# Six-axis collaborative robot arm with suction gripper

**Who needs it**
- Small and mid-sized factories that load machines and inspect parts in short runs.
- The arm works beside people and moves between benches.

**What it must do**
- Carry 5 kg at the tool face, with the load's centre up to 50 mm beyond it.
- Reach 850 mm from the base's axis to the tool's axis, tool pointing down.
- Turn every joint 360° either way, at up to 180°/s.
- Repeat a position within ±0.05 mm.
- Sense forces at the tool.
- Come with a suction gripper for smooth parts up to 0.5 kg.

**Stopping**
- When power goes, every joint holds. From standstill, at full load and reach, no joint sinks more than 5°.
- A fitter can free a joint by hand without power.

**Limits**
- Mass: 23 kg at most, gripper included.
- Base: within a 220 mm circle, cable entry included.
- Protection: IP54, indoors, two shifts a day.
- Standard: ISO 10218-1.

**Must fit**
- Table: four M8 bolts on a 132 mm circle, two 8 mm locating pins on the same circle.
- Tools: ISO 9409-1-50-4-M6 face; eight-pin M8 connector, 24 V, 0.6 A.
- Control box, supplied separately: 48 V DC, 10 A fuse, 200 W in a typical cycle. Its stop circuit removes the 48 V.
- Air: 6 mm hose from the cell.

**Volume and cost**
- 4,000 arms a year.
- Factory cost: €7,000 at most.

**Our shop and suppliers**
- We turn, mill, grind and assemble in-house.
- Suppliers cover sheet metal, extrusion, all common casting methods, forging, sintering, plastics and rubber moulding, composites, gears, heat treatment, coating, electronics and cable work.

The designer's answer:

## What 5 kg at 850 mm asks of each joint

1. **Load cases.** I estimate the moving links at 8.1, 2.9, 1.4 and 2.0 kg, gripper included.
   - Shoulder, at 850 mm with the upper arm level: 9.81 × (8.1×0.21 + 2.9×0.62 + 1.4×0.74 + 2.0×0.84 + 5×0.84) = 102 Nm. Stretched straight, it is about 110 Nm.
   - Base: no gravity torque, but about 112 Nm of tilt, since the links also stand beside its axis.
   - Elbow, forearm level: 9.81 × (2.9×0.24 + 1.4×0.39 + 7.0×0.49) = 46 Nm.
   - Wrist 1: 9.81 × (5×0.18 + 2.0×0.11) = 11 Nm. Wrist 2: about 8 Nm. Wrist 3: inertia only.

## Six joints that carry each other

2. **Self-contained joints.** Motors in the base with belts through the arm would lighten it, but would couple the axes and add belts to tension. Each joint therefore holds its own motor, gear, brake, encoders and board, and can be exchanged whole.

3. **Two sizes.** Six large joints would add about 7 kg at the wrist: 28 kg in all, and some 54 Nm more at the shoulder. Six different sizes would split the volume. Three large and three small joints give 12,000 of each a year, which serves the cost aim.

4. **Links side by side.** In one plane, the forearm would strike the upper arm when folded. The forearm steps back 131.2 mm, which leaves 52 mm between the bare tubes. Links of 425 and 392.2 mm, with 99.7 mm at the wrist, put the tool's axis 917 mm out in the arm's plane, so the elbow is still bent at 850 mm.

## Turning without backlash, round a hole

5. **Gear.** A planetary gear with 3 arcminutes of play would let the tool move 0.7 mm at 850 mm. I use bought strain wave gears, 101:1, sizes 25 and 14. Their crossed roller bearings carry the tilt, and their middles stay open for wires.

6. **Motors.** The 85 mm frameless motor gives 1.43 × 101 × 0.75 = 108 Nm continuously and 150 Nm at peak. In the small joint the gear is the limit: 14 Nm rated, 28 Nm peak. At 180°/s the motors turn at 3,030 rpm.

7. **Angle read twice.** A chip reads a magnet ring on the motor shaft. The cable tube, bonded to the output, brings the joint's own angle back to a second encoder, so gear wind-up is seen.

## Holding when the 48 V goes

8. **Pin and star brake.** A friction brake's coil would have to lift its full spring force all shift. Here a spring raises a pin into a steel star, and a solenoid holds the pin down with 1 W. The star slips between linings to soften the stop: 2 × 0.35 × 200 N × 15.25 mm = 2.1 Nm, or 216 Nm at a large joint.

9. **Arms on the star.** Two arms let a large joint turn 180/101 = 1.8° before contact. With the thinnest clutch stack, 189 Nm, it slips another 102 × 1.8/(189 − 102) = 2.1°. One arm would double both and miss the 5°. The small star has three arms.

## A light body from few tools

10. **Housings: A356, gravity die cast, cast walls from 3.5 mm.** Machining leaves 2.5 mm round the output seal. A large port's end wall is 6.5 mm, with 9 mm fillets into the gear's drum. At 4.5 mm the fillet would see an estimated 55 MPa against a fatigue limit of 60. A break would drop the arm on someone, so I allow 60/1.5 = 40 MPa. The arm's moment bends this wall, so the stress falls with the square of its thickness: 55 × (4.5/6.5)² = 26 MPa, and 55 × (4.5/5.5)² = 37 MPa where the barrel's room leaves only 5.5 mm. Milling from solid would turn most of each block into chips. Pressure die casting can't draw a steel core from a port that is wider inside than at its mouth; a sand core can be shaken out. Bearing and gear seats are machined afterwards.

11. **Tubes: turned 6061, 4.5 mm walls.** At 110 Nm the upper tube sees 110,000 × 42.5/925,000 = 5 MPa. Carbon fibre would save about 0.3 kg there. The mass target doesn't need it, and the cost aim rules it out.

12. **Seams.** Axial screws reached from outside would need flanges wider than the 116 mm joints. Large seams have forged V-clamp halves under a rubber ring; small ones have a spigot and eight radial M3 screws. Ten radial M4 screws hold the forearm in the elbow piece. Off-diameter pins or unevenly spaced screws let each seam close one way only.

13. **Dust and splashes.** Each output has a lip seal behind a PTFE ring and a rubber band. Each moulded cap squeezes a foam gasket by a third.

## Wires inside, air outside

14. **Power and bus.** Slip rings in six joints would cost more and wear. One 48 V pair and one bus pair pass through the hollow joints and twist. The shoulder's 280 mm of free wire takes 360/0.28 = 1,290°/m; the tool's 156 mm takes 2,310°/m.

15. **Air.** The small joint's bore is 8 mm, too narrow for a 6 mm hose beside the 2.6 mm wire bundle. The hose is strapped outside, with loops of 740, 476 and 428 mm at elbow, wrist 1 and wrist 2. A 360 mm vacuum tube crosses wrist 3. All can be replaced without opening a joint.

## Table and tool

16. **Foot.** The M8 bolts sit in pockets cut into its cone, so it has no lugs and is 151 mm across. Only the cable gland stands out, to 99 mm from the axis.

17. **Tool end.** The ISO face hangs on a bought six-axis force sensor. One 24 mm cup, sealing on 22 mm at −0.6 bar, pulls 380 mm² × 0.06 N/mm² = 23 N against a 5 N part.

## Making

- Gravity die cast, then machined: six housings, elbow piece.
- Turned and milled: foot, tubes, output flanges, motor shafts, tool parts, gripper plate.
- Die cast: end shields. Forged: clamp halves. Moulded: caps, rubber rings.
- Stamped: clutch, heat and cover plates. Stars are blanked, hardened and ground.
- Bought: gears, motors, bearings, lip seals, encoder parts, solenoids, force sensor, ejector, fittings, braking unit.

## Assembly and service

1. Press in the front bearing, bond the stator, fit shaft, rear bearing and end shield.
2. Fit gear, seals and output from the other end.
3. Fit the brake round the motor shaft, then board, heat plate, encoder and cover plate.
4. Build from the foot outward, threading each wire set as its seam closes. Tie it over the cable tube with the joint at mid-range.
5. Fit caps, gripper and hose; calibrate.

Removing a cap exposes the plugs and the solenoid's button, which frees the brake by hand. A freed joint lets its load fall, so the arm must be propped first.

## Check against the brief

- **5 kg at 850 mm:** not shown yet; 102 Nm on estimated masses against 108 rated. The margin is thin, so the links must be weighed and a heat run made; if it fails, the large motor must grow. Stretched straight, the shoulder needs about 110 Nm, so it can't hold there continuously; the control box must limit such holds.
- **Load 50 mm beyond the face:** torque met; 11 Nm against 14. The gear bearings' tilt rating is to be confirmed, against about 112 Nm at the base.
- **Reach:** met; 927 mm from the base's axis at full stretch.
- **360° either way:** missed at elbow and shoulder, and with the gripper at the base too. The wrist can meet the shoulder at about 160° of the elbow, and the 425 mm upper arm would meet the table, 162.5 mm below its axis. The control box, supplied separately, must therefore stop any move that would bring them together; the brief doesn't promise that it does. No joint has stops, but the air hose's way from the cell past base and shoulder isn't laid out. The hose must get loops there too before release; their path and lengths are still to be worked out, and the model that follows doesn't have them. Will the buyer accept about 160° at the elbow and, at the shoulder, what the table leaves?
- **180°/s:** to be tested. One large joint at 102 Nm needs 102 × 3.14/0.75 = 427 W at its motor's shaft. The 480 W feed leaves 53 W for losses and all else, and won't drive two like that together, so the control box must slow such moves, if the buyer agrees.
- **±0.05 mm:** to be tested.
- **Force sensing:** met by the sensor; accuracy to be tested.
- **Gripper, 0.5 kg:** met for a straight pull, with 23 N; holding sideways in fast moves is to be tested.
- **Sinking under 5°:** to be tested; 3.9° at 850 mm and 4.3° at full stretch by calculation, but only while the linings keep their friction of 0.35.
- **Hand release:** met, with the cap off; the button's 3 mm stroke takes the pin at least 0.6 mm clear of the star.
- **Mass:** 21.0 kg as drawn, but not shown for the whole. The hose loops at base and shoulder and the braking unit may add 2.0 kg at most, and must be weighed.
- **Base circle:** met; 199 mm.
- **IP54, ISO 10218-1, 200 W typical:** to be tested.
- **Two shifts:** to be tested. The hose bends tightly near the ends of travel, so cycles shouldn't stay there; its bend radius must be checked against its maker's limit, and the loops lengthened if it is too small. The wires' life at 2,310°/m of twist needs a test too. The large housing's port is estimated at 37 MPa at most against a fatigue limit of 60, a factor of 1.6 where I ask 1.5; a stress calculation of the drawn housing and a load-cycle test must confirm it.
- **Table, tool, connector and air interfaces:** met; four M8 and two 8 mm holes on 132 mm, four M6 on 50 mm, eight pins with 24 V, 0.6 A, and a 6 mm push-in for the hose.
- **Control box:** voltage met, 48 V. The 10 A fuse isn't shown to hold: one loaded large joint draws 427/48 = 8.9 A before losses, so the box must limit the joints' total. It must also absorb braking energy, with 4,700 µF and a 4.7 ohm chopper resistor. The brief promises neither, so a braking unit with both comes with the arm, between box and base cable, and counts toward its cost. It charges through a resistor, which a relay then bridges; without that, the surge could weld the box's stop contacts. The model that follows doesn't have this unit; it must be in place before release.
- **€7,000:** not costed; quotes are needed before release. Two joint sizes, cast housings and plain tubes serve it.
- **4,000 a year:** the processes suit it.

design.py (build123d, millimetres) builds the pieces and their assembly, and ends with product, the parts list, where each made piece names the folder of its shop programs. Its other words: bodies: what moves as one, the first standing still; joins: how the copies of a body hold; joints: a tree, each at 0 in the pose drawn; stops: copies that meet at the end of a range; couples: gears, screws, belts and cables; followers: pushed along until they touch; springs: their two ends; order: each copy with the way it comes from, and how far; show: about six seconds of the product at work; stands: false if it is held, hung or bolted down; mounted: what a wall, door or bench holds; yearly: how many are made in a year; spec: the ratings, loads, sizes and flows of such a product; drives: what moves each axis; tools: tool points with their payload; harnesses: wires and cables with their ends, holds and runs, cut to length. Part 1 of 3:

FILE: design.py
"""Six-axis collaborative arm, 5 kg payload, 850 mm reach, with a suction gripper.

Each joint is drawn about the point where its axis meets its side port's: +z toward the cap, +x toward the port.
"""

import math
from collections import defaultdict
from functools import cache
from types import SimpleNamespace

from build123d import *


# ---------------------------------------------------------------- sizes

SHOULDER_HEIGHT, UPPER_ARM, FOREARM = 162.5, 425, 392.2
SHOULDER_OFFSET, ELBOW_OFFSET, WRIST_1, WRIST_2, WRIST_3 = 137.8, 131.2, 126.7, 99.7, 99.6
UPPER_RISE, FORE_RISE, WRIST_RISE = 57, -62, -4
TOOL_LEAN = 3  # of wrist 3's axis, out of the arm's plane
CABLE_HEADING, TOOL_HEADING = 107, 206  # cable exit and tool connector: degrees from +x

WALL, STOCK, CAST_FILLET = 3.5, 1.5, 1.5  # cast walls, their machining stock and inside corners
DRUM_FILLET = 9  # between a large housing's gear drum and its port's end wall
PLAY = 0.02  # taken off the radius of pilots and slip fits
CLOSE = 0.005  # the same, on the pilots that centre a gear's cam in its ring
TIGHT = 0.005  # a pressed bearing's interference a side: k5 shafts and N6 bores, up to a shoulder or flange
BOND = 0.03  # epoxy gap a side
RATIO = 101  # 200 and 202 teeth, the ring as output
PITCH = {2: 0.4, 2.5: 0.45, 3: 0.5, 4: 0.7, 5: 0.8, 6: 1, 8: 1, 10: 1, 16: 1.5}  # from M8 on, fine threads
CLEAR = {2: 2.4, 2.5: 2.9, 3: 3.4, 4: 4.5, 6: 6.6}
SUNK_HEAD, SUNK_BY = 2.24, 0.25  # ISO 10642 head over thread size; heads lie this far under a round face
POINT = 140  # drill point

# V-clamp between large modules, under a flat ring
BAND, LIP_R, NECK_R, LIP, FLANK = 12, 47, 43.5, 2.4, 20
CLAMP_R, CLAMP_W, CLAMP_GAP, CLAMP_SCREW_R, CLAMP_SEAT, CLAMP_NOTCH = 56.5, 10.6, 1, 51.3, 9, 8
DOWEL, DOWEL_LONG, DOWEL_R, DOWEL_AT = 3, 8, 40.5, (-67.5, 67.5)  # off the diameter, so that a seam shuts one way only
DIAMOND = (1.5, 0.9)  # the diagonals of a diamond pin's head, in diameters
# Spigot and ring of radial screws between small modules
SPIGOT, SPIGOT_R, SOCKET_R, RING_AT, RING_SCREWS, SLIDE_RING = 8, 33, 36.6, 4.2, 8, 1.45
KEYED_BY = 10  # two screws of each ring stand so many degrees off their step, so that it fits one way only
STRETCH, WEAR_RING = 0.4, 0.5  # of a flat ring's radius; the PTFE ring between it and a large joint's mouth

# The stack under each cap
SHIELD, SHIELD_LIP, PILOT, PRELOAD, WAVES, WAVE_W, BEARING_STOP = 3, 1.6, 1.5, 0.8, 4, 2.2, 1.5
SNAP_RINGS = {"SB42": (43.2, 1.5, 2.3), "SB27": (27.8, 1.2, 2.1), "SW30": (29.2, 1.5, 2.3),  # for bores and shafts: groove diameter, thickness, width
              "SW24": (23.2, 1.2, 1.75), "SW20": (19.2, 1.2, 1.75), "SW16": (15.4, 1.2, 1.75)}
GROOVE_PLAY = 0.05
STAR_T, STAR_TIP, STAR_FILLET, LINING, CLUTCH_PLATE, SHAFT_FLAT, MAGNET, MAGNET_GAP = 1.3, 2.5, 8, 0.5, 0.8, 0.7, 1.5, 1.8
LINED_PLATE = CLUTCH_PLATE + BOND + LINING
PIN, PIN_HEAD, PIN_HEAD_H, PIN_BELOW, STROKE = 5, 10, 3, 9.4, 3
SPRING_D, SPRING_WIRE, SPRING_COILS, SPRING_FITTED, SPRING_FREE = 4, 0.3, 11, 7, 13.5
COIL_R, COIL_H, COIL_LEGS, POLE, PLUNGER, PLUNGER_H, ROD, BUTTON = 6, 16, 4.2, 7, 5, 5, 2, 3
COIL_FOOT_R, COIL_FOOT_H = 1.4, 0.5
GUARD, GUARD_GAP, GUARD_FROM, GUARD_SPAN, EYE, EYE_BAR, EYE_AT = 2, 1.5, -32, 52, (2.5, 3.5), 1.8, -12
BOARD, WASHER, PAD, HEAT_PLATE, MID_POST, COVER, BRACKET, SHIM = 1.6, 0.5, 0.6, 3, 7, 1.5, 2, 0.2
HUB_H, DISC, HEAD_H, HEAD_W, HEAD_SCREWS, HEAD_PINS, HEAD_PITCH = 3.8, 0.6, 7, 23, (4, 7.5), 10.5, 2
HEAD_PIN, SOCKET_H, SOCKET_HOLE, POST_HOLE, FLOAT_HOLE = 0.5, 2.8, 0.8, 3.2, 3.8
HUB_SCREW_AT, WIRE_HOLE, GROMMET, TIE_R, TIE_AT, TIE_HOLE, TIE_H = 205, 15, 1.5, 13.5, 170, 4, 4
CAP_WALL, CAP_DRAFT, CAP_FLOOR, CAP_SCREW, BEAD, BEAD_H, SKIRT, GASKET, GASKET_GAP = 2.4, 1.5, 2, 6, 1.8, 4.5, 1, 3, 2.2
CAP_SCREW_HEAD, CAP_SCREW_SHOULDER = 6.4, 4

# The caps' screw notches; the ridge and the raised panel on a small cap's tall side
NOTCH, NOTCH_EDGE = 7.4, 1
RELIEF, RIDGE, PANEL, PANEL_AT, PANEL_TOP = 0.4, 2.2, 18, 150, 35


class Size:
    """The sizes of one joint module: radii, and heights along its axis."""

    def __init__(self, **sizes):
        self.__dict__.update(sizes)
        self.inside = self.r - WALL
        self.cam_seat = self.ring + 1.3 + self.cam_seal[2] + self.cam_m
        self.shaft_end = self.cam_seat + 3
        self.nose = self.front[0] / 2 - 0.05
        self.front_top = self.front_z + self.front[2]
        self.rear_top = self.rear_z + self.rear[2]
        self.board = self.deck + SHIELD + self.low_post
        self.bore_ring, self.shaft_ring, self.clutch_ring = f"SB{self.front[1]}", f"SW{self.front[0]}", f"SW{2 * self.clutch_seat}"
        self.magnet = self.board - MAGNET_GAP - MAGNET
        self.clutch_top = self.magnet - SNAP_RINGS[self.clutch_ring][1] - 2 * self.cone[2]
        self.star = self.clutch_top - LINED_PLATE - STAR_T
        self.clutch = self.star - LINED_PLATE
        self.guard = self.star_r + GUARD_GAP + GUARD
        self.eye = self.guard + 0.4 + EYE[0] / 2
        self.pin_top = self.board - PIN_BELOW
        self.pin_foot = self.pin_top - PIN_HEAD_H - self.stem
        self.plate = self.board + BOARD + WASHER
        self.plate_top = self.plate + HEAT_PLATE
        self.steady_top = self.plate_top + 0.8
        self.hub = self.steady_top + SHIM
        self.cover = self.plate_top + MID_POST


LARGE = Size(
    name="Large", r=58, mouth=-65.8, face=-71.8, port=60, throat=37.5, crotch=(1.5, 1.2), flank=24,
    rim=34, slant=23.5, top=61.5, tilt=9, crown=1.5, edge=10, posts={45: 15, 135: 6, 225: 6, 315: 15}, post_r=50,
    # size 25 strain wave gear and output seal
    gear_r=55, ring_r=42.5, spline_r=32, roller=4, cam_w=9, ring=-62, race=-52, hat=-28, hat_pcr=51, ring_pcr=38.5,
    screws=12, ring_screws=16, m=4, hat_screw=35, ring_screw=12, cam_m=2.5, web=-67, seal_r=50, seal=(-65.3, 5), cam_seal=(22, 32, 5), drum=-12,
    # 85 mm motor; bearings as bore, outside, width
    stator_r=42.5, gap_r=26, rotor_bore=16.5, stack=(-11, 5), turns=4, sleeve=47, floor=-17, deck=11, rib=22,
    front=(30, 42, 7), front_z=-24, rear=(25, 37, 7), rear_z=8.3, steady=(17, 23, 4), tube_r=9.5, tube_bore=7,
    # brake pin and star; the ends of an arm's window as place and radius
    pin_r=47.5, pin_at=90, stem=30, star_r=45, star_arms=2, star_root=16, star_window=((21, 3.6), (33.5, 1.2)),
    # clutch; each disc spring as thickness, free and fitted height; the wave washer as thickness and free height
    clutch_seat=12, clutch_r=18, cone=(0.6, 1.35, 0.83), wave=(0.4, 1.6),
    # board and encoders
    low_post=15, board_r=53.5, board_flat=47.5, socket_row=41, magnet_r=17, disc_r=30, head_at=270, cover_r=38,
    sockets={"J4": -24, "J3": -16.5, "J1": -6, "J2": 7, "J5": 21}, feeds={"J1": "+48V", "J2": "+48V"}, poles=(2, 1),  # plus and minus of an XT30
)
SMALL = Size(
    name="Small", r=38, mouth=-46.2, face=-55.7, port=44, throat=28, crotch=(3, 1.5), flank=16,
    rim=24.7, slant=22, top=54.5, tilt=0, crown=1, edge=9, posts={60: 8, 180: 8, 300: 8}, post_r=29.5,
    # size 14 strain wave gear and output seal
    gear_r=35, ring_r=25, spline_r=18, roller=2.8, cam_w=6, ring=-42, race=-34, hat=-18.5, hat_pcr=32, ring_pcr=22,
    screws=8, ring_screws=8, m=3, hat_screw=22, ring_screw=10, cam_m=2, web=-47.2, seal_r=31, seal=(-44, 4), cam_seal=(14, 22, 4), drum=-7.5,
    # 50 mm motor
    stator_r=25, gap_r=15, rotor_bore=11, stack=(-8, 4), turns=2.6, sleeve=28.5, floor=-11.8, deck=8.5, rib=14,
    front=(20, 27, 4), front_z=-15.2, rear=(17, 26, 5), rear_z=6, steady=(10, 15, 4), tube_r=5.5, tube_bore=4,
    # brake and springs
    pin_r=28.5, pin_at=120, stem=18, star_r=25.6, star_arms=3, star_root=8, star_window=None,
    clutch_seat=8, clutch_r=12.5, cone=(0.35, 0.85, 0.53), wave=(0.25, 1.3),
    # board and encoders
    low_post=12, board_r=33.5, board_flat=28.5, socket_row=22.5, magnet_r=13, disc_r=14, head_at=240, cover_r=21,
    sockets={"J4": -18, "J3": -12.2, "J1": -4.6, "J2": 4.6, "J5": 15}, feeds={"J1": "+48V_IN", "J2": "+48V_OUT"}, poles=(1, 2),  # and of a JST VH
)
LONG_PORT = WRIST_1 + SMALL.face  # the second wrist joint's port

FOOT_R, FOOT_SKIRT, FOOT_CONE, FOOT_ROOM, FOOT_CEILING = 75.5, 25, 76, 52, 74
FOOT_FACE = SHOULDER_HEIGHT + LARGE.face
BOLT_R, BOLT_HOLE, LOCATING_HOLE = 66, 8.5, 8  # four M8 on a 132 circle, two 8 H7 locating holes
POCKET_R, POCKET_SPREAD, COUNTERBORE, BOLT_SEAT = 7.5, 62, 14, 17
LID_R, LID, LID_RECESS, LID_SCREW_R = 60.5, 2.5, 3, 55.5  # cover under the foot
GLAND_Z, GLAND_SEAT, EARTH_R, EARTH_AT, EARTH_LUG = 13, 74, 45, (60, -60), 0.8  # studs for the earth core and the screen
BASE_CLIP_BORE = 3.2  # the clip opposite them, which holds the base joint's wires

UPPER_R, UPPER_BORE, FORE_R, FORE_BORE = 42.5, 38, 37, 32.5
ELBOW_R, ELBOW_REACH, ELBOW_WALL = 48, 66, 4.5
ELBOW_SEAT, ELBOW_BORE, ELBOW_SCREWS = 46.5, 42, 10
ELBOW_FACE = -ELBOW_OFFSET - LARGE.face

TOOL_R, TOOL_PROUD, TOOL_CHAMFER, TOOL_TOP = 37.5, 6.5, 2, WRIST_3 + SMALL.face
FACE_R, FACE_PCR, RECESS_R, RECESS, TOOL_PIN = 31.5, 25, 15.75, 6.2, 6  # ISO 9409-1-50-4-M6
TOOL_PLATE, TOOL_SEAL, SENSOR_H, SENSOR_R, SENSOR_HUB_PCR, SENSOR_LEAD_R = 13.5, 10, 8, 30, 9.5, 3.5
SENSOR_HUB_R, SENSOR_RIM, SENSOR_FOOT, HUB_DOWEL_R, HUB_DOWELS, RIM_DOWEL, RIM_SLOT = 13.5, 5.5, 2.3, 10.5, (180, 270), 180, 4
TOOL_WEB, TOOL_LEDGE, TOOL_BOARD_R, TOOL_BOARD_PCR = 24.5, 27.5, 27.5, 23.5
LEDGE_RELIEF, LEDGE_RELIEF_SPAN = 10, 76  # width and degrees of the reliefs between the tool board's screws
TOOL_SOCKETS = {"J1": (-8, 17), "J3": (-8, -17), "J5": (9, 0), "J6": (-13, 0)}
TOOL_PINS = {"AI2": "white", "AI3": "brown", "DI1": "green", "DI0": "yellow", "+24V": "grey", "DO1": "pink", "DO0": "blue", "GND": "red"}  # M8 pins 1 to 8
SENSOR_PINS = {"+3V3": "red", "GND": "black", "SCK": "yellow", "MISO": "green", "CS": "white"}
CLIP_POST, CLIP_BORE, CLIP_T, CLIP_W, CLIP_REACH = 15, 2.4, 0.8, 6, 5.5  # the wire set's clip over the tool board
CONNECTOR_Z, CONNECTOR_FLAT, CONNECTOR_FLAT_H, CONNECTOR_FLANK = 34, 35.5, 11, 30
CONNECTOR_COLLAR, CONNECTOR_END, DUST_CAP_R, DUST_CAP_TOP, DUST_CAP_FLUTES = 1.5, 9, 5, 11, 24

GRIPPER_R, GRIPPER_T, GRIPPER_EDGE, CUP_R, CUP_DROP = 38, 12, 0.5, 12, 27
FITTING_AT, FITTING_FLAT, PUSH_IN = 113, 37.6, 13
EJECTOR_R, EJECTOR_OUT, EJECTOR_AT, EJECTOR_ENDS, SWITCH = 5.5, 52, 178, (-28, 16), (10, -2, 15)  # heights from its tie; its switch as width, bottom and top
AIR_HOSE, VACUUM_HOSE, AIR_PORT, VACUUM_PORT, FITTING_PORT = 6, 4, (10, 100), (-23.5, 75), (7, 295)  # each port as height and heading
STRAP_W, STRAP_T, WRAP_R, BAND_W, BAND_T = 22, 1.5, 5, 4.6, 1
MOUNT_W, MOUNT_T, MOUNT_H, STAND_OFF_H = 18, 1.5, 4.5, 23
MOUNT_SEATS = ((-104, 8, 175), (49, 49, 321), (245, -10, 246))  # a tie mount on each wrist joint: round and along its housing, and the hose's heading on it

X, Y, Z = Vector(1, 0, 0), Vector(0, 1, 0), Vector(0, 0, 1)
ON = (Align.CENTER, Align.CENTER, Align.MIN)
OUTWARD = (Align.MIN, Align.CENTER)
CUT = Mode.SUBTRACT

# ---------------------------------------------------------------- sketches and features


def sin(a):
    return math.sin(math.radians(a))


def cos(a):
    return math.cos(math.radians(a))


def tan(a):
    return math.tan(math.radians(a))


def polar(r, a, z=0):
    return Vector(r * cos(a), r * sin(a), z)


def spaced(n, first=None):
    """n angles round a circle, the first half a step from +x unless given."""
    return [(180 / n if first is None else first) + k * 360 / n for k in range(n)]


def sloped(z, angle):
    """A plane through the axis at z that rises toward the port."""
    return Plane((0, 0, z), x_dir=(cos(angle), 0, sin(angle)), z_dir=(-sin(angle), 0, cos(angle)))


def port_plane(x):
    return Plane((x, 0, 0), x_dir=Z, z_dir=X)


def profile(points):
    """A half section from corners (r, z). A third number breaks the corner: a chamfer, or a radius if negative."""
    corners, runs = [Vector(p[0], 0, p[1]) for p in points], []
    for k, (p, here) in enumerate(zip(points, corners)):
        size = p[2] if len(p) > 2 else 0
        back, on = (corners[k - 1] - here).normalized(), (corners[(k + 1) % len(points)] - here).normalized()
        reach = size if size >= 0 else -size / tan(back.get_angle(on) / 2)
        runs.append((here + back * reach, here + on * reach, size, -back))
    edges = []
    for k, (start, end, size, way) in enumerate(runs):
        edges.append(Edge.make_line(runs[k - 1][1], start))
        if size:
            edges.append(Edge.make_line(start, end) if size > 0 else Edge.make_tangent_arc(start, way, end))
    return Face(Wire(edges))


def ring_section(inner, outer, low, high, edge=0):
    return [(inner, low, edge), (outer, low, edge), (outer, high, edge), (inner, high, edge)]


def turned(points):
    with BuildPart() as piece:
        revolve(profile(points), Axis.Z)
    return piece.part


def hole(at, along, d, depth, **more):
    """A hole, with the depth of its full diameter. more: tap and tap_depth, countersink, ream, flat."""
    return dict(at=Vector(at), along=Vector(along), d=d, depth=depth, **more)


def tapped(at, along, m, thread, depth=None):
    return hole(at, along, round(m - PITCH[m], 2), depth or thread + 3 * PITCH[m], tap=m, tap_depth=thread)


def keyed(count):
    """A ring of screws, with the two beside +x moved apart."""
    first, *others, last = spaced(count)
    return [first + KEYED_BY, *others, last - KEYED_BY]


def radial_taps(r, z, count, m, wall):
    return [tapped(polar(r, a, z), polar(-1, a), m, wall + 2) for a in keyed(count)]


def radial_sinks(r, z, count, m, wall):
    return [hole(polar(r, a, z), polar(-1, a), CLEAR[m], wall + 1, countersink=SUNK_HEAD * m + 2 * SUNK_BY) for a in keyed(count)]


def holes_on(plane, holes):
    return [{**h, "at": plane.from_local_coords(h["at"]), "along": plane.from_local_coords(h["along"]) - plane.origin} for h in holes]


def drill(holes):
    """Cuts these holes in the part that is being built."""
    bits = []
    for h in holes:
        r = h["d"] / 2
        mouth = h.get("tap", h["d"]) / 2
        points = [(0, 0), (h.get("countersink", 2 * mouth) / 2, 0)]
        if "countersink" in h:
            points.append((mouth, h["countersink"] / 2 - mouth))
        if "tap" in h:
            points += [(mouth, h["tap_depth"]), (r, h["tap_depth"])]
        points += [(r, h["depth"]), (0, h["depth"] + (0 if h.get("flat") else r / tan(POINT / 2)))]
        bits.append(Plane(h["at"], z_dir=h["along"]).location * Solid.revolve(profile(points), 360, Axis.Z))
    for bit in bits:
        add(bit, mode=CUT, clean=False)


def sharp(sketch):
    """The corners of a sketch's outline at which the edges aren't tangent."""
    edges = sketch.face().outer_wire().order_edges()
    kinks = [b @ 0 for a, b in zip([edges[-1], *edges], edges) if (a % 1).get_angle(b % 0) > 8]
    return [v for v in sketch.vertices() if any((Vector(v) - k).length < 1e-4 for k in kinks)]


def convex(part, edge):
    across = Plane(edge @ 0.5, z_dir=edge % 0.5)
    return sum(part.is_inside(across.from_local_coords(polar(0.3, a))) for a in spaced(12, 7)) <= 4


def lip(face, way):
    """A V-clamp's lip from its shoulder to its mating face, which looks along way."""
    root = LIP + (LIP_R - NECK_R) * tan(FLANK)
    return [(NECK_R, face - way * BAND / 2), (NECK_R, face - way * root), (LIP_R, face - way * LIP), (LIP_R, face, 0.3)]


def dowel_holes(face, way):
    return [hole(polar(DOWEL_R, a, face), Z * -way, DOWEL, DOWEL_LONG / 2 + 0.3, ream=True) for a in DOWEL_AT]


def tee(r, low, high, port, crotch, flank):
    """A barrel along z and a port along x of one radius. Their blend grows from the crotch radii (below, above) to the flank radius."""

    def prism(points):
        return Solid.extrude(Face(Wire.make_polygon([(x, -2 * r, z) for x, z in points])), Y * 4 * r)

    below, above = (2 * (r + c) - flank for c in crotch)
    barrel = Solid.make_cylinder(r, high - low, Plane((0, 0, low), x_dir=-X, z_dir=Z))
    branch = Solid.make_cylinder(r, port, port_plane(0))
    faces = [*(barrel.shell() - prism([(0, flank), (2 * r, above), (2 * r, -below), (0, -flank)])).faces(),
             *(branch.shell() - prism([(flank, 0), (above, 2 * r), (-1, 2 * r), (-1, -2 * r), (below, -2 * r)])).faces()]
    quarter = (1, cos(45), 1)
    for side in (r, -r):
        for way, c in zip((-1, 1), crotch):
            rows = [((r, r + c), (0, flank)), ((r, r), (0, 0)), ((r + c, r), (flank, 0))]
            net = [[(x0, 0, way * z0), (x0, side, way * z0), (x1, side, way * z1)] for (x0, z0), (x1, z1) in rows]
            faces.append(Face.make_bezier_surface(net, [[u * v for v in quarter] for u in quarter]))
        upper, tip, lower = (0, side, flank), (flank, side, 0), (0, side, -flank)
        faces.append(Face(Wire([Edge.make_tangent_arc(upper, -Z, tip), Edge.make_tangent_arc(lower, Z, tip), Edge.make_line(upper, lower)])))
    return Solid(Shell(faces)).fix()


# ---------------------------------------------------------------- housings and caps


def ring_groove(ring, top):
    """The root of a snap ring's groove as radius, bottom and top."""
    groove, thickness, _ = SNAP_RINGS[ring]
    return groove / 2, top - thickness - GROOVE_PLAY, top


def bearing_eye(s):
    return s.front[1] / 2 - 0.15 * (s.front[1] - s.front[0])


def gear_bore(s):
    """Seal seat, gear seat and front bearing seat, from the mouth inward; they are cut in one chucking"""
    seal_top, relief, seat, eye = sum(s.seal), s.ring_r + 2, s.front[1] / 2 - TIGHT, bearing_eye(s)
    return [(s.gear_r + 0.5, s.mouth, 0.5), (s.gear_r + 0.5, seal_top), (s.gear_r, seal_top), (s.gear_r, s.hat), (relief, s.hat, 0.3), (relief, s.hat + 1),
            (seat, s.hat + 1, 0.3), (seat, s.front_top), (eye, s.front_top), (eye, s.front_top + BEARING_STOP + 1)]


def motor_bore(s):
    """The stator's seat, which also centres the end shield"""
    return [(s.stator_r, s.deck, 0.4), (s.stator_r, s.stack[0]), (s.stator_r - 3, s.stack[0])]


def port_end(s, port):
    """The port's turned end along its own axis, from the shoulder to the face."""
    if s is LARGE:
        return lip(port + BAND / 2, 1)
    return [(SPIGOT_R - PLAY, port), (SPIGOT_R - PLAY, port + SPIGOT, 0.5)]


def housing_holes(s, port):
    """Gear screws, posts, the brake pin's guide and the port's holes"""
    thread = s.hat_screw - (s.hat - s.race) + 1.2
    holes = [tapped(polar(s.hat_pcr, a, s.hat), Z, s.m, thread) for a in spaced(s.screws)]
    holes += [tapped(polar(s.post_r, a, s.deck), -Z, 3, 6.5) for a in s.posts]
    holes.append(hole(polar(s.pin_r, s.pin_at, s.deck), -Z, PIN, s.deck - s.pin_foot + SPRING_FITTED, ream=True))
    at_port = dowel_holes(BAND / 2, 1) if s is LARGE else radial_taps(SPIGOT_R, RING_AT, RING_SCREWS, 3, SPIGOT_R - s.throat)
    return holes + holes_on(port_plane(port), at_port)


@cache
def housing_skin(s, port):
    """The outside as cast, with stock on mouth, rim and port."""
    end = port_end(s, port)
    collar, face = end[-1][0] + STOCK, end[-1][1] + STOCK
    with BuildPart() as skin:
        add(tee(s.r, s.mouth - 1, s.r + 10, port + 1, s.crotch, s.flank))
        for draft in (-1.5, 1.5):
            split(bisect_by=Plane(sloped(s.rim + 1.1 + s.r / 35, s.slant).location * Rot(X=draft)), keep=Keep.BOTTOM)
        revolve(profile([(0, s.mouth - 1), (s.r, s.mouth - 1), (s.r - 8, s.mouth - 2), (0, s.mouth - 2)]), Axis.Z)
        revolve(port_plane(0) * profile([(0, port + 1), (s.r, port + 1), (collar, port + STOCK), (collar, face - 0.5), (s.throat - 3, face + 0.5), (0, face + 0.5)]), Axis.X)
    return skin.part


@cache
def housing_core(s, port):
    """The room in barrel and port, round the gear's drum and the motor's ribbed sleeve"""
    end_wall = port - 6.5
    with BuildPart() as core:
        with Locations((0, 0, s.drum - 1)):
            Cylinder(s.inside, s.r + 25 - s.drum, align=ON)
        with Locations(port_plane(0)):
            Cylinder(s.inside - 1, end_wall, align=ON)
        if s is LARGE:  # a fillet on each side leads the arm's moment from the end wall into the drum
            x = end_wall - DRUM_FILLET
            y = math.sqrt((s.r + DRUM_FILLET) ** 2 - x ** 2)
            with BuildSketch(Plane.XY.offset(s.mouth)):
                Polygon((0, 0), (x, -y), (end_wall, -y), (end_wall, y), (x, y), align=None)
                with Locations((x, y), (x, -y)):
                    Circle(DRUM_FILLET, mode=CUT)
            extrude(amount=s.drum - s.mouth, mode=CUT)
        with Locations(port_plane(0)):
            Cylinder(s.throat - STOCK, port + 30, align=ON)
        with Locations((0, 0, s.mouth)):
            Cylinder(s.r, s.drum - s.mouth, rotation=(0, 0, 180), align=ON, mode=CUT)
        with BuildSketch(Plane.XY.offset(s.drum)):
            Circle(s.sleeve)
            for a in (*s.posts, s.pin_at):
                Rectangle(s.inside + 1, 9, rotation=a, align=OUTWARD)
            with Locations((0, s.rib), (0, -s.rib)):
                Rectangle(s.r - 0.5, WALL, align=OUTWARD)
        extrude(amount=s.deck + STOCK - s.drum, mode=CUT)
        corners = [e for e in core.edges() if s.drum - 0.1 < (e @ 0.5).Z < s.deck and math.hypot((e @ 0.5).X, (e @ 0.5).Y) < s.inside + 0.1 and convex(core.part, e)]
        fillet([e for e in corners if (e @ 0.5).X < 0 or max(abs(v.Y) for v in e.vertices()) < s.inside - 2 * CAST_FILLET or s is LARGE], CAST_FILLET)
        with BuildSketch(Plane.XY.offset(s.stack[1] - 1)):  # notch for the motor's leads
            Rectangle(s.sleeve + 1, 8, align=(Align.MIN, Align.MIN))
        extrude(amount=10)
        gear, ledge, motor, eye, boss = s.gear_r - STOCK, s.stator_r - 1, s.stator_r - STOCK, bearing_eye(s) - STOCK, s.front_top + BEARING_STOP
        revolve(profile([(0, s.mouth - 20), (gear, s.mouth - 20), (gear, s.hat - STOCK, -3), (eye, s.hat - STOCK), (eye, boss), (s.gap_r - 0.2, boss), (s.gap_r + 1, s.floor, -CAST_FILLET),
                         (ledge, s.floor, -CAST_FILLET), (ledge, s.stack[0] + 0.5), (motor, s.stack[0] + 1.5), (motor, s.deck + 3), (0, s.deck + 3)]), Axis.Z)
    return core.part


def housing(s, port):
    gear, motor, end = gear_bore(s), motor_bore(s), port_end(s, port)
    face = end[-1][1]
    with BuildPart() as piece:
        add(housing_skin(s, port))
        add(housing_core(s, port), mode=CUT)
        revolve(profile([(0, s.mouth - 5), (s.r + 1, s.mouth - 5), (s.r + 1, s.mouth), *gear, (0, gear[-1][1])]), Axis.Z, mode=CUT)
        revolve(profile(ring_section(0, *ring_groove(s.bore_ring, s.front_z))), Axis.Z, mode=CUT)
        revolve(profile([(0, s.deck + 2), (s.inside - 0.5, s.deck + 2), (s.inside - 0.5, s.deck), *motor, (0, motor[-1][1])]), Axis.Z, mode=CUT)
        revolve(port_plane(0) * profile([(s.r + 1, face + 5), (s.r + 1, port), *end, (s.throat, face, 0.5), (s.throat, s.r + 1), (0, s.r + 1), (0, face + 5)]), Axis.X, mode=CUT)
        split(bisect_by=sloped(s.rim, s.slant), keep=Keep.BOTTOM)
        drill(housing_holes(s, port))
    return piece.part


def make_large_housing():
    return housing(LARGE, LARGE.port)


def make_small_housing():
    return housing(SMALL, SMALL.port)


def make_long_housing():
    return housing(SMALL, LONG_PORT)


@cache
def dome(s, inset):
    """The cap's drafted wall and crowned top, inset from its outside."""
    r, span = s.r + 0.6 - inset, 1.2 * s.r
    sag, net = s.crown * (span / (s.r - s.edge)) ** 2, ((-span, -1), (0, 1), (span, -1))
    crown = Face.make_bezier_surface([[(x, y, sag * (u + v)) for y, v in net] for x, u in net])
    with BuildPart() as body:
        Cone(r, r - 90 * tan(CAP_DRAFT), 90, align=ON)
        add(Solid.extrude(sloped(s.top, s.tilt).offset(-inset) * crown, Z * 60), mode=CUT)
        fillet([e for e in body.edges() if e.geom_type != GeomType.LINE and e.center().Z > s.rim and e.length > 2 * s.r], s.edge - inset)
    return body.part


def rim_oval(s, r, lift):
    """A circle about the axis as it lies on the slanted rim, lift above it."""
    return Face(Wire(Edge.make_ellipse(r / cos(s.slant), r, sloped(s.rim + lift, s.slant))))


def cap_seat(s, a):
    return s.cover + COVER + s.posts[a] + CAP_FLOOR


def screw_notches(s, grow):
    with BuildPart() as notches:
        for a in s.posts:
            with BuildSketch(Plane.XY.offset(cap_seat(s, a) - grow)):
                SlotCenterPoint(polar(s.post_r + 6, a), polar(s.post_r, a), NOTCH + 1.6 * grow)
            extrude(amount=14, taper=-3)
    return notches.part


def cap_relief(s):
    """A ridge runs up the tall side to the screw there, with a panel beside it."""
    with BuildPart() as relief:
        for a, width, top in ((180, RIDGE, cap_seat(s, 180) - 1.5), (PANEL_AT, PANEL, PANEL_TOP)):
            with BuildSketch(Plane(polar(s.r - 3, a), x_dir=polar(1, a + 90), z_dir=polar(1, a))):
                Trapezoid(width + 2 * top * tan(CAP_DRAFT / 2), top, 90 - CAP_DRAFT / 2, align=(Align.CENTER, Align.MIN))
            extrude(amount=5)
        add(dome(s, -RELIEF), mode=Mode.INTERSECT)
    return relief.part


@cache
def cap_outside(s):
    with BuildPart() as body:
        add(dome(s, 0))
        add(screw_notches(s, 0), mode=CUT)
        floors = {round(cap_seat(s, a), 2) for a in s.posts}
        fillet([e for e in body.edges(Select.NEW) if round((e @ 0.5).Z, 2) not in floors], NOTCH_EDGE)
        if s is SMALL:
            add(cap_relief(s))
        split(bisect_by=sloped(s.rim + 1, s.slant), keep=Keep.TOP)
        loft([rim_oval(s, s.r + BEAD, -SKIRT), rim_oval(s, s.r + BEAD - 0.2, BEAD_H - 2), rim_oval(s, s.r - 1.5, BEAD_H + 0.5)], ruled=True)
    return body.part


@cache
def cap_inside(s):
    with BuildPart() as room:
        add(dome(s, CAP_WALL))
        loft([rim_oval(s, s.r + 0.7, -SKIRT - 1), rim_oval(s, s.r, GASKET_GAP)], ruled=True)
        add(screw_notches(s, CAP_FLOOR), mode=CUT)
        with Locations([polar(s.post_r, a, cap_seat(s, a) - CAP_FLOOR - 0.5) for a in s.posts]):
            Cylinder(CAP_SCREW_SHOULDER / 2 + 0.15, CAP_FLOOR + 0.5, align=ON)
    return room.part


def cap(s):
    with BuildPart() as piece:
        add(cap_outside(s))
        add(cap_inside(s), mode=CUT)
    return piece.part


def make_large_cap():
    return cap(LARGE)


def make_small_cap():
    return cap(SMALL)


def gasket(s):
    """Closed-cell foam between rim and cap, squeezed by a third"""
    outer, inner = s.r - 0.7, s.inside - 0.3
    with BuildPart() as piece:
        with BuildSketch():
            Ellipse(outer / cos(s.slant), outer)
            Ellipse(inner / cos(s.slant), inner, mode=CUT)
        extrude(amount=GASKET)
    return piece.part


def make_large_gasket():
    return gasket(LARGE)


def make_small_gasket():
    return gasket(SMALL)


# ---------------------------------------------------------------- output side


def flange_holes(s):
    holes = [hole(polar(s.ring_pcr, a, s.web), Z, CLEAR[s.m], s.ring - s.web + 1) for a in spaced(s.ring_screws)]
    if s is SMALL:
        return holes + radial_sinks(SOCKET_R, s.face + RING_AT, RING_SCREWS, 3, SOCKET_R - SPIGOT_R)
    return [hole(polar(s.ring_pcr, a, s.face), Z, 7.5, s.web - s.face, flat=True) for a in spaced(s.ring_screws)] + holes + dowel_holes(s.face, -1)


def output_flange(s):
    """Screwed to the gear's ring, on which it is piloted; the lip seal runs on its rim, which in a large joint also centres the slide ring."""
    top, bore = s.ring + 2.5, s.tube_r + 0.5
    if s is LARGE:
        coupling = [(32, s.web, -1), (32, s.face, 0.5), *lip(s.face, -1)[:0:-1], (NECK_R, s.mouth - WEAR_RING), (s.seal_r, s.mouth - WEAR_RING, 0.1)]
    else:
        coupling = [(SPIGOT_R, s.web), (SPIGOT_R, s.face, 0.5), (SOCKET_R, s.face, 0.2), (SOCKET_R, s.mouth - 0.3, 0.2),
                    (s.gear_r + 0.2, s.mouth - 0.3), (s.gear_r + 0.2, s.seal[0] - 0.3, 0.3), (s.seal_r, s.seal[0] - 0.3)]
    with BuildPart() as piece:
        revolve(profile([(bore, s.web, 0.5), *coupling, (s.seal_r, top, 0.6), (s.ring_r + PLAY, top, 0.4), (s.ring_r + PLAY, s.ring), (bore, s.ring, 0.3)]), Axis.Z)
        drill(flange_holes(s))
    return piece.part


def make_large_output_flange():
    return output_flange(LARGE)


def make_small_output_flange():
    return output_flange(SMALL)


def cable_tube(s):
    """Bonded into the flange up to its collar; it guards the wires, carries the inner seal's sleeve, and brings the output's angle back to the encoder."""
    seat, journal, shoulder, end = s.tube_r + 0.5 - PLAY, s.steady[0] / 2 - 0.01, s.steady_top - s.steady[2] - 0.5, s.hub + HUB_H + 0.5
    track = s.ring + s.cam_seal[2] - 0.5
    return turned([(s.tube_bore, s.web - 1.5, 0.8), (s.tube_r + 2, s.web - 1.5, 0.3), (s.tube_r + 2, s.web), (seat, s.web), (seat, track), (s.tube_r, track + 1.5),
                   (s.tube_r, shoulder, 0.3), (journal, shoulder), (journal, end, 0.3), (s.tube_bore, end, 0.4)])


def make_large_cable_tube():
    return cable_tube(LARGE)


def make_small_cable_tube():
    return cable_tube(SMALL)


def sleeve_section(s, stock=0):
    """The inner seal's track, 60 HRC and plunge ground, with a lead-in for the lip. It stands on the flange; stock lies on what is ground."""
    bore, track, top = s.tube_r + 0.5 - stock, s.cam_seal[0] / 2, s.cam_seal[2] + 0.5
    return [(bore, 0, 0.3 + stock), (track + stock, 0), (track + stock, top - 1 - stock / tan(20)), (track - tan(20), top), (bore, top)]


def make_large_seal_sleeve():
    return turned(sleeve_section(LARGE))


def make_small_seal_sleeve():
    return turned(sleeve_section(SMALL))


def raceway(s, r, gap):
    middle, tip = s.race + 0.45 * (s.hat - s.race), s.ring_r + 0.8 + s.roller + gap
    return [(r, middle - (tip - r)), (tip, middle), (r, middle + (tip - r))]


def flexspline(s):
    """The gear's fixed part: the hat, and the crossed roller bearing's outer ring. Teeth and rollers"""
    inner, cup = s.ring_r + 1, s.spline_r - 0.7
    with BuildPart() as piece:
        revolve(profile([(s.gear_r - CLOSE, s.hat, 0.6), (s.gear_r - CLOSE, s.race, 0.3), (inner, s.race), *raceway(s, inner, 0.05), (inner, s.hat - 1.2),
                         (s.spline_r, s.hat - 1.2), (s.spline_r, s.ring + 1), (cup, s.ring + 1), (cup, s.hat - 0.5), (inner, s.hat - 0.5), (inner, s.hat)]), Axis.Z)
        with Locations([polar(s.hat_pcr, a, s.hat) for a in spaced(s.screws)]):
            Hole(CLEAR[s.m] / 2)
    return piece.part


def circular_spline(s):
    """The gear's output: the rigid ring, and the crossed roller bearing's inner ring."""
    teeth = s.ring + 1 + s.cam_w
    with BuildPart() as piece:
        revolve(profile([(s.spline_r + 0.05, s.ring), (s.ring_r, s.ring, 0.6), *raceway(s, s.ring_r, 0), (s.ring_r, s.hat - 2.5),
                         (s.spline_r + 1.5, s.hat - 2.5), (s.spline_r + 1.5, teeth), (s.spline_r + 0.05, teeth)]), Axis.Z)
        drill([hole(polar(s.ring_pcr, a, s.ring), Z, s.m, 2.3 * s.m) for a in spaced(s.ring_screws)])
    return piece.part


def cam_circle(s):
    return (s.front[0] / 2 + s.tube_r + 0.5) / 2


def wave_generator(s):
    """The oval cam with its thin bearing, a hub that is piloted on the motor shaft, and the inner seal's seat."""
    major, seat, seal_top = s.spline_r - 0.75, s.cam_seal[1] / 2, s.ring + 1 + s.cam_seal[2]
    with BuildPart() as piece:
        with BuildSketch(Plane.XY.offset(s.ring + 1)):
            Ellipse(major, major * 0.98)
        extrude(amount=s.cam_w)
        revolve(profile(ring_section(0, s.nose + 3, s.ring + 2, s.shaft_end + 3)), Axis.Z)
        revolve(profile([(0, s.ring + 1), (seat + 1, s.ring + 1), (seat, s.ring + 1, 0.4), (seat, seal_top), (seat - 0.6, seal_top), (seat - 0.6, s.cam_seat), (s.tube_r + 0.5, s.cam_seat),
                         (s.tube_r + 0.5, s.shaft_end), (s.nose + CLOSE, s.shaft_end), (s.nose + CLOSE, s.shaft_end + 4), (0, s.shaft_end + 4)]), Axis.Z, mode=CUT)
        with Locations([polar(cam_circle(s), a, s.shaft_end) for a in spaced(4)]):
            Hole(CLEAR[s.cam_m] / 2)
    return piece.part


def lip_seal(bore, outside, width):
    """0.3 tight outside and at the lip, which looks up."""
    inner, outer = bore / 2, outside / 2 + 0.15
    return turned([(inner + 0.8, 0), (outer, 0), (outer, width, 0.3), (outer - 1.2, width), (outer - 1.2, 1),
                   (inner + 1.6, 1), (inner + 1.2, width - 0.5), (inner + 0.4, width - 0.5), (inner - 0.15, width - 1.3)])


def output_seal(s):
    """Ordered to size, since the gear must pass its seat."""
    return 2 * s.seal_r, 2 * s.gear_r + 1, s.seal[1]


# ---------------------------------------------------------------- motor and brake

SLOTS, POLES = 18, 16


def stator(s):
    """The laminated stack with its 18 tooth coils; the leads leave it on the port's side."""
    low, high = s.stack
    yoke, shoe = 0.9 * s.stator_r, s.gap_r + 1.3
    coil = 2 * shoe * tan(180 / SLOTS) - 0.4
    with BuildPart() as piece:
        revolve(profile(ring_section(yoke, s.stator_r - BOND, low, high, 0.4)), Axis.Z)
        with BuildSketch(Plane.XY.offset(low)):
            Circle(shoe + 0.4)
            Circle(s.gap_r + 0.3, mode=CUT)
        extrude(amount=high - low)
        with BuildSketch(*[Plane(polar(shoe, a, (low + high) / 2), x_dir=Z, z_dir=polar(1, a)) for a in spaced(SLOTS)]):
            RectangleRounded(high - low + 2 * s.turns, coil, 0.4 * coil)
        extrude(amount=yoke - shoe + 0.3)
    return piece.part


def rotor(s):
    """The yoke with its 16 magnets."""
    with BuildPart() as piece:
        with BuildSketch(Plane.XY.offset(s.stack[0])):
            Circle(s.gap_r - 0.2)
            with PolarLocations(s.gap_r, POLES):
                Rectangle(4, 1.2, mode=CUT)
            Circle(s.rotor_bore, mode=CUT)
        extrude(amount=s.stack[1] - s.stack[0])
    return piece.part


def shaft_holes(s):
    return [tapped(polar(cam_circle(s), a, s.shaft_end), Z, s.cam_m, 6) for a in spaced(4)]


def motor_shaft(s):
    """Seats, in turn, for cam, front bearing, rotor, rear bearing, and the brake's clutch with the magnet ring; two flats drive the clutch."""
    front, rear, bore, seat, collar, end = s.front[0] / 2, s.rear[0] / 2, s.tube_r + 0.5, s.clutch_seat - BOND, s.stack[1], s.magnet + MAGNET
    (root, low, high), (neck, under, over) = ring_groove(s.shaft_ring, s.front_z), ring_groove(s.clutch_ring, s.magnet)
    with BuildPart() as piece:
        revolve(profile([(bore, s.shaft_end, 0.3), (s.nose, s.shaft_end, 0.3), (s.nose, low), (root, low), (root, high), (s.nose, high), (front + TIGHT, high + 0.5), (front + TIGHT, s.front_top),
                         (s.rotor_bore - BOND, s.front_top, 0.3), (s.rotor_bore - BOND, collar), (s.rotor_bore + 1.5, collar), (s.rotor_bore + 1.5, collar + 1.5, 0.3),
                         (rear + 1.4, collar + 1.5), (rear + 1.4, s.rear_z), (rear + TIGHT, s.rear_z), (rear + TIGHT, s.clutch, 0.2), (seat, s.clutch),
                         (seat, under), (neck, under), (neck, over), (seat, over), (seat, end, 0.3), (bore, end, 0.3)]), Axis.Z)
        with BuildSketch(Plane.XY.offset(s.clutch)), PolarLocations(seat - SHAFT_FLAT, 2):
            Rectangle(2, 2 * seat, align=OUTWARD)
        extrude(amount=end - s.clutch, mode=CUT)
        drill(shaft_holes(s))
    return piece.part


def make_large_motor_shaft():
    return motor_shaft(LARGE)


def make_small_motor_shaft():
    return motor_shaft(SMALL)


def shield_bore(s):
    """The rear bearing's seat, in which it slides under the wave washer."""
    seat, stop = s.rear[1] / 2 + 0.005, s.rear_top + PRELOAD
    return [(seat + 0.8, s.rear_z - 0.4), (seat, s.rear_z + 0.4), (seat, stop), (seat - 3, stop)]


@cache
def shield_casting(s):
    """A plate with an ear under each post, and the boss for the rear bearing; stock on pilot and seat.

    On the port's side a wall keeps all wires off the brake star. Outside it, and under the star's plane, a lug has a closed eye for the wire set's tie.
    """
    seat, stop, stock = s.rear[1] / 2, s.rear_top + PRELOAD, 0.4
    wall = Edge.make_circle(s.guard - GUARD / 2, start_angle=GUARD_FROM, end_angle=GUARD_FROM + GUARD_SPAN)
    with BuildPart() as piece:
        with BuildSketch(Plane.XY.offset(s.deck)) as plate:
            Circle(s.sleeve - 0.5)
            for a in s.posts:
                SlotCenterPoint(polar(s.post_r - 10, a), polar(s.post_r, a), 7.4)
            Rectangle(s.sleeve + 1, s.r / 3 + 2, rotation=-90, align=OUTWARD)  # land for the gate
            SlotArc(Edge.make_circle(s.guard - 2.8, start_angle=GUARD_FROM, end_angle=GUARD_FROM + GUARD_SPAN), 6)
            Rectangle(s.eye + EYE[0] / 2 + EYE_BAR, EYE[1] + 2 * EYE_BAR, rotation=EYE_AT, align=OUTWARD)
            with Locations(polar(s.pin_r, s.pin_at)):
                Circle(PIN_HEAD / 2 + 0.6, mode=CUT)
            fillet(sharp(plate.sketch_local), 1)
            with Locations(polar(s.eye, EYE_AT)):
                RectangleRounded(*EYE, 0.8, rotation=EYE_AT, mode=CUT)
        extrude(amount=SHIELD)
        draft(piece.faces().filter_by(Plane.XY, reverse=True), Plane.XY.offset(s.deck), 1.5)
        with BuildSketch(Plane.XY.offset(s.deck + SHIELD)):
            SlotArc(wall, GUARD)
        extrude(amount=s.clutch_top + 0.5 - s.deck - SHIELD, taper=1.5)
        with BuildSketch(Plane.XY.offset(s.deck)):
            Circle(s.stator_r + stock)
            Circle(s.stator_r - 1.6, mode=CUT)
            with Locations(polar(s.pin_r, s.pin_at)):
                Circle(PIN_HEAD / 2 + 2, mode=CUT)
        extrude(amount=-PILOT)
        revolve(profile([(0, s.rear_z), (seat + 2.3, s.rear_z), (seat + 2.5, s.deck + 0.1), (seat + 4, s.deck + SHIELD - 0.1), (seat + 2.5, s.deck + SHIELD + 0.8),
                         (seat + 2.3, stop + SHIELD_LIP, -0.8), (0, stop + SHIELD_LIP)]), Axis.Z)
        revolve(profile([(0, s.rear_z), (seat - stock, s.rear_z), (seat - 2 * stock, stop - stock), (seat - 2.6, stop - stock), (seat - 2.8, stop + SHIELD_LIP), (0, stop + SHIELD_LIP)]), Axis.Z, mode=CUT)
        with Locations([polar(s.post_r, a, s.deck) for a in s.posts]):
            Cone(CLEAR[3] / 2 + 0.15, CLEAR[3] / 2, SHIELD, align=ON, mode=CUT)
    return piece.part


def shield_pilot(s):
    r = s.stator_r - CLOSE
    return [(r - 0.6, s.deck - PILOT - 0.3), (r, s.deck - PILOT + 0.3), (r, s.deck), (r + 1, s.deck)]


def end_shield(s):
    bore, pilot = shield_bore(s), shield_pilot(s)
    with BuildPart() as piece:
        add(shield_casting(s))
        revolve(profile([(0, bore[0][1]), *bore, (0, bore[-1][1])]), Axis.Z, mode=CUT)
        revolve(profile([*pilot, (pilot[-1][0], pilot[0][1])]), Axis.Z, mode=CUT)
    return piece.part


def make_large_end_shield():
    return end_shield(LARGE)


def make_small_end_shield():
    return end_shield(SMALL)


def wave_washer(s):
    """It preloads the motor's bearings with 67 N (large) or 35 N (small), and is drawn 0.1 into the bearing and into the end shield."""
    r, strip = s.rear[1] / 2 - 0.2, s.wave[0]
    rise = (PRELOAD + 0.2 - strip) / 2
    rims = [Edge.make_spline([polar(at, a, rise * (1 - cos(WAVES * a)) - 0.1) for a in spaced(8 * WAVES, 0)], periodic=True) for at in (r - WAVE_W, r)]
    with BuildPart() as piece:
        add(Solid.extrude(Face.make_surface_from_curves(*rims), Z * strip))
    return piece.part


def snap_ring(ring):
    """As it lies in its groove."""
    groove, thickness, width = SNAP_RINGS[ring]
    inner = groove / 2 - (width if ring.startswith("SB") else 0)
    with BuildPart() as piece:
        revolve(profile(ring_section(inner, inner + width, 0, thickness)), Axis.Z, 340)
    return piece.part


def clutch_plate(s):
    """Keyed to the motor shaft by two flats."""
    with BuildPart() as piece:
        with BuildSketch():
            Circle(s.clutch_r + 0.5)
        extrude(amount=CLUTCH_PLATE)
        with BuildSketch() as eye:
            Circle(s.clutch_seat + 0.05)
            Rectangle(2 * (s.clutch_seat + 0.05 - SHAFT_FLAT), 3 * s.clutch_seat, mode=Mode.INTERSECT)
            fillet(sharp(eye.sketch_local), 1)
        extrude(amount=CLUTCH_PLATE, mode=CUT)
    return piece.part


def make_large_clutch_plate():
    return clutch_plate(LARGE)


def make_small_clutch_plate():
    return clutch_plate(SMALL)


def lining(s):
    return turned(ring_section(s.clutch_seat + 0.5, s.clutch_r, 0, LINING))


def disc_spring(s):
    """Two lie rim on rim, and press with 200 N (large) or 55 N (small); each is drawn 0.1 into its plate or snap ring.

    The pair is 0.46 or 0.36 from flat, against 0.29 of scatter in the stack at worst; the thinnest stack still holds 189 or 31 N m at the joint.
    """
    (thickness, _, fitted), inner = s.cone, s.clutch_seat + 0.2
    return turned([(s.clutch_r, 0), (s.clutch_r, thickness), (inner, fitted + 0.1), (inner, fitted + 0.1 - thickness)])

def brake_star(s):
    """It strikes the brake pin's head, and then slips between its linings at 2.1 N m (large) or 0.4 N m (small).

    Arm and hub spring to take the star's own energy, so the large one is kept light, with two arms and a window in each.
    At full speed that is 0.21 J and 880 MPa (large) or 0.05 J and 780 MPa (small), in a steel that yields at 1450.
    """
    with BuildPart() as piece:
        with BuildSketch() as blank:
            Circle(s.clutch_r)
            with PolarLocations(0, s.star_arms):
                Polygon((s.clutch_seat, -s.star_root / 2), (s.star_r, -STAR_TIP / 2), (s.star_r, STAR_TIP / 2), (s.clutch_seat, s.star_root / 2), align=None)
            fillet([v for v in sharp(blank.sketch_local) if Vector(v).length < s.clutch_r + 1], STAR_FILLET)
            fillet(sharp(blank.sketch_local), 0.6)
            Circle(s.clutch_seat + 0.1, mode=CUT)
            if s.star_window:
                (near, wide), (far, narrow) = s.star_window
                a = math.degrees(math.acos((wide - narrow) / (far - near)))
                for at, r in s.star_window:
                    with PolarLocations(at, s.star_arms):
                        Circle(r, mode=CUT)
                with PolarLocations(0, s.star_arms):
                    Polygon(X * near + polar(wide, -a), X * far + polar(narrow, -a), X * far + polar(narrow, a), X * near + polar(wide, a), align=None, mode=CUT)
        extrude(amount=STAR_T)
    return piece.part


def make_large_brake_star():
    return brake_star(LARGE)


def make_small_brake_star():
    return brake_star(SMALL)


def pin_section(s, stock=0):
    """z = 0 is the head's top, whose edge is ground sharp so that the star can't ride over it. stock lies on what is ground."""
    stem, head, foot = PIN / 2 - PLAY + stock, PIN_HEAD / 2 + stock, -PIN_HEAD_H - s.stem
    return [(0, foot), (stem, foot, 0.3), (stem, -PIN_HEAD_H, 0.4), (head, -PIN_HEAD_H, 0.3), (head, 3 * stock, 3 * stock), (0, 3 * stock)]


def make_large_brake_pin():
    return turned(pin_section(LARGE))


def make_small_brake_pin():
    return turned(pin_section(SMALL))


def make_brake_spring():
    return turned(ring_section(SPRING_D / 2 - SPRING_WIRE, SPRING_D / 2, 0, SPRING_FITTED))


def make_solenoid():
    """Its pins stand in two plastic feet of the bobbin, which hold the steel can clear of the board's copper"""
    rod, room, button, stop = ROD / 2 + 0.05, PLUNGER / 2 + 0.05, BUTTON / 2 + 0.05, POLE + PLUNGER_H + STROKE
    with BuildPart() as piece:
        revolve(profile([(rod, COIL_FOOT_H), (COIL_R, COIL_FOOT_H, 0.3), (COIL_R, COIL_H, 0.3), (button, COIL_H), (button, stop), (room, stop), (room, POLE), (rod, POLE)]), Axis.Z)
        with Locations((0, COIL_LEGS), (0, -COIL_LEGS)):
            Cylinder(COIL_FOOT_R, COIL_FOOT_H, align=ON)
        with Locations((0, COIL_LEGS, -3), (0, -COIL_LEGS, -3)):
            Cylinder(0.45, 3, align=ON)
    return piece.part


def make_plunger():
    """Its rod only presses on the brake pin's flat head, so that no side load reaches the solenoid; its button frees the brake by hand."""
    tip, top = -BOARD - PIN_BELOW, POLE + PLUNGER_H
    return turned([(0, tip), (ROD / 2, tip, 0.2), (ROD / 2, POLE), (PLUNGER / 2, POLE), (PLUNGER / 2, top), (BUTTON / 2, top), (BUTTON / 2, COIL_H + 1, 0.3), (0, COIL_H + 1)])


# ---------------------------------------------------------------- boards, plates and encoders


def at_head(s, out, across, z=0):
    """A point of the read head: out from the disc's rim, and across."""
    return polar(s.disc_r + out, s.head_at, z) + polar(across, s.head_at + 90)


def head_screws(s, z=0):
    return [at_head(s, HEAD_SCREWS[0], side * HEAD_SCREWS[1], z) for side in (-1, 1)]


def head_pins(s):
    return [at_head(s, HEAD_PINS, k * HEAD_PITCH) for k in range(-2, 3)]


def coil_legs(s):
    return [polar(s.pin_r, s.pin_at) + polar(side * COIL_LEGS, s.pin_at + 90) for side in (-1, 1)]


def joint_board(s):
    """It is fitted chips down, turned over about x. The wires pass its flat edge on the port's side."""
    with BuildPart() as piece:
        with BuildSketch(Plane(Z * BOARD, X, -Z)):
            Circle(s.board_r)
            with Locations((s.board_flat, 0)):
                Rectangle(s.r, 2 * s.r, align=OUTWARD, mode=CUT)
            Circle(s.tube_r + 1, mode=CUT)
            with Locations([polar(s.post_r, a) for a in s.posts]):
                Circle(POST_HOLE / 2, mode=CUT)
            with Locations(polar(s.pin_r, s.pin_at)):
                Circle(ROD / 2 + 0.5, mode=CUT)
            with Locations(head_pins(s)):
                Circle(SOCKET_HOLE / 2, mode=CUT)
            with Locations(coil_legs(s)):
                Circle(0.5, mode=CUT)
        extrude(amount=BOARD)
    return piece.part


def make_large_board():
    return joint_board(LARGE)


def make_small_board():
    return joint_board(SMALL)


def board_plate(s, r, thickness, eye, screw_hole, corner):
    """The outline of heat plate and pad, cut away for the plugs, the solenoid and the read head's socket."""
    with BuildPart() as piece:
        with BuildSketch() as blank:
            Circle(r)
            with Locations((s.socket_row - 6, 0)):
                Rectangle(s.r, 2 * (s.post_r * sin(min(s.posts)) - 4), align=OUTWARD, mode=CUT)
            with Locations(polar(s.pin_r - COIL_R - 1, s.pin_at)):
                Rectangle(s.r, 2 * COIL_R + 2, rotation=s.pin_at, align=OUTWARD, mode=CUT)
            with Locations(at_head(s, HEAD_PINS - 2, 0)):
                Rectangle(s.r, 4 * HEAD_PITCH + 4, rotation=s.head_at, align=OUTWARD, mode=CUT)
            fillet(sharp(blank.sketch_local), corner)
            Circle(eye, mode=CUT)
            with Locations([polar(s.post_r, a) for a in s.posts]):
                Circle(FLOAT_HOLE / 2, mode=CUT)
            with Locations(head_screws(s)):
                Circle(screw_hole / 2, mode=CUT)
        extrude(amount=thickness)
    return piece.part


def steady_seat(s):
    return hole(Z * HEAT_PLATE, -Z, s.steady[1] - 2 * TIGHT, HEAT_PLATE + 2, ream=True, countersink=s.steady[1] + 0.6)


def heat_plate(s):
    """It floats on its posts until the cable tube has centred its bearing, and is clamped there."""
    with BuildPart() as piece:
        add(board_plate(s, s.board_r + 0.5, HEAT_PLATE, s.steady[1] / 2 - 1, 2.5, 2))
        drill([steady_seat(s)])
    return piece.part


def make_large_heat_plate():
    return heat_plate(LARGE)


def make_small_heat_plate():
    return heat_plate(SMALL)


def thermal_pad(s):
    """It lies inside the washers through which the posts clamp, and is squeezed to their thickness."""
    return board_plate(s, s.post_r - 4, PAD, s.steady[1] / 2 + 1, 3, 0.8)


def make_large_thermal_pad():
    return thermal_pad(LARGE)


def make_small_thermal_pad():
    return thermal_pad(SMALL)


def cover_plate(s):
    """Keeps the wires off the encoder's disc; they come up through a grommet in its middle, beside the hole for the tie mount."""
    with BuildPart() as piece:
        with BuildSketch() as blank:
            Circle(s.cover_r)
            with Locations((s.socket_row - 6, 0)):
                Rectangle(s.r, 2 * s.r, align=OUTWARD, mode=CUT)
            with Locations(at_head(s, -4, 0)):
                Rectangle(s.r, 2 * s.r, rotation=s.head_at, align=OUTWARD, mode=CUT)
            for a in s.posts:
                SlotCenterPoint(polar(s.post_r / 2, a), polar(s.post_r, a), 8)
            fillet(sharp(blank.sketch_local), 2)
            Circle(WIRE_HOLE / 2, mode=CUT)
            with Locations(polar(TIE_R, TIE_AT)):
                Circle(TIE_HOLE / 2, mode=CUT)
            with Locations([polar(s.post_r, a) for a in s.posts]):
                Circle(POST_HOLE / 2, mode=CUT)
        extrude(amount=COVER)
    return piece.part


def make_large_cover_plate():
    return cover_plate(LARGE)


def make_small_cover_plate():
    return cover_plate(SMALL)


def make_grommet():
    bore, seat, lip_r = (WIRE_HOLE / 2 + k * GROMMET for k in (-1, 0, 1))
    return turned([(bore, -1, -0.8), (lip_r, -1, -0.5), (lip_r, 0), (seat, 0), (seat, COVER), (lip_r, COVER), (lip_r, COVER + 1, -0.5), (bore, COVER + 1, -0.8)])


def make_tie_mount():
    """Its split stem snaps into the cover plate, and its bar stands over the grommet."""
    stem, bar = TIE_HOLE / 2 - 0.05, TIE_R - 2
    with BuildPart() as piece:
        revolve(profile([(0, -COVER - 1), (stem - 0.3, -COVER - 1), (stem + 0.35, -COVER), (stem, -COVER), (stem, 0), (4, 0), (4, 1.2, 0.3), (0, 1.2)]), Axis.Z)
        with Locations((0, 0, -COVER - 1)):
            Box(2, 2 * TIE_HOLE, COVER + 1, align=ON, mode=CUT)
        with BuildSketch(Plane.XZ):
            Polygon((0, 1.2), (bar, 1.2), (bar, TIE_H + 3), (bar - 3, TIE_H + 3), (bar - 3, TIE_H + 1.8), (bar - 1.8, TIE_H + 1.8), (bar - 1.8, 2.4), (0, 2.4), align=None)
        extrude(amount=1.5, both=True)
    return piece.part


def hub_holes(s):
    return [tapped((s.steady[0] / 2 + 4, 0, HUB_H / 2 + 0.1), -X, 2, 5)]


def encoder_hub(s):
    bore = s.steady[0] / 2
    with BuildPart() as piece:
        revolve(profile([(bore + 0.01, 0, 0.2), (bore + 0.8, 0), (bore + 1.1, 0.3), (bore + 4, 0.3), (bore + 4, HUB_H), (bore + 2 - BOND, HUB_H),
                         (bore + 2 - BOND, HUB_H + 0.8, 0.2), (bore + 0.01, HUB_H + 0.8, 0.2)]), Axis.Z)
        drill(hub_holes(s))
    return piece.part


def make_large_encoder_hub():
    return encoder_hub(LARGE)


def make_small_encoder_hub():
    return encoder_hub(SMALL)


def magnet_ring(s):
    """It has the motor's 16 poles on its face, so that the field over its rim turns once in each electrical turn."""
    return turned(ring_section(s.clutch_seat, s.magnet_r, 0, MAGNET))


def shim(s):
    return turned(ring_section(s.steady[0] / 2 + 0.05, s.steady[0] / 2 + 0.75, 0, SHIM))


def encoder_disc(s):
    return turned(ring_section(s.steady[0] / 2 + 2, s.disc_r, 0, DISC))


def make_head_bracket():
    """x = 0 is the disc's rim."""
    with BuildPart() as piece:
        with BuildSketch():
            with Locations((HEAD_SCREWS[0], 0)):
                RectangleRounded(9.2, HEAD_W + 1.2, 2)
            with Locations([(HEAD_SCREWS[0], side * HEAD_SCREWS[1]) for side in (-1, 1)]):
                Circle(CLEAR[2.5] / 2, mode=CUT)
        extrude(amount=BRACKET)
    return piece.part


def make_head_socket():
    """Soldered into the board; its spring contacts grip the read head's pins."""
    with BuildPart() as piece:
        Box(HEAD_PITCH, 5 * HEAD_PITCH, SOCKET_H, align=ON)
        with Locations([(0, k * HEAD_PITCH, 0.3) for k in range(-2, 3)]):
            Cylinder(HEAD_PIN / 2 - 0.01, SOCKET_H, align=ON, mode=CUT)
        with Locations([(0, k * HEAD_PITCH, -BOARD - 1) for k in range(-2, 3)]):
            Cylinder(SOCKET_HOLE / 2 - 0.05, BOARD + 1, align=ON)
    return piece.part
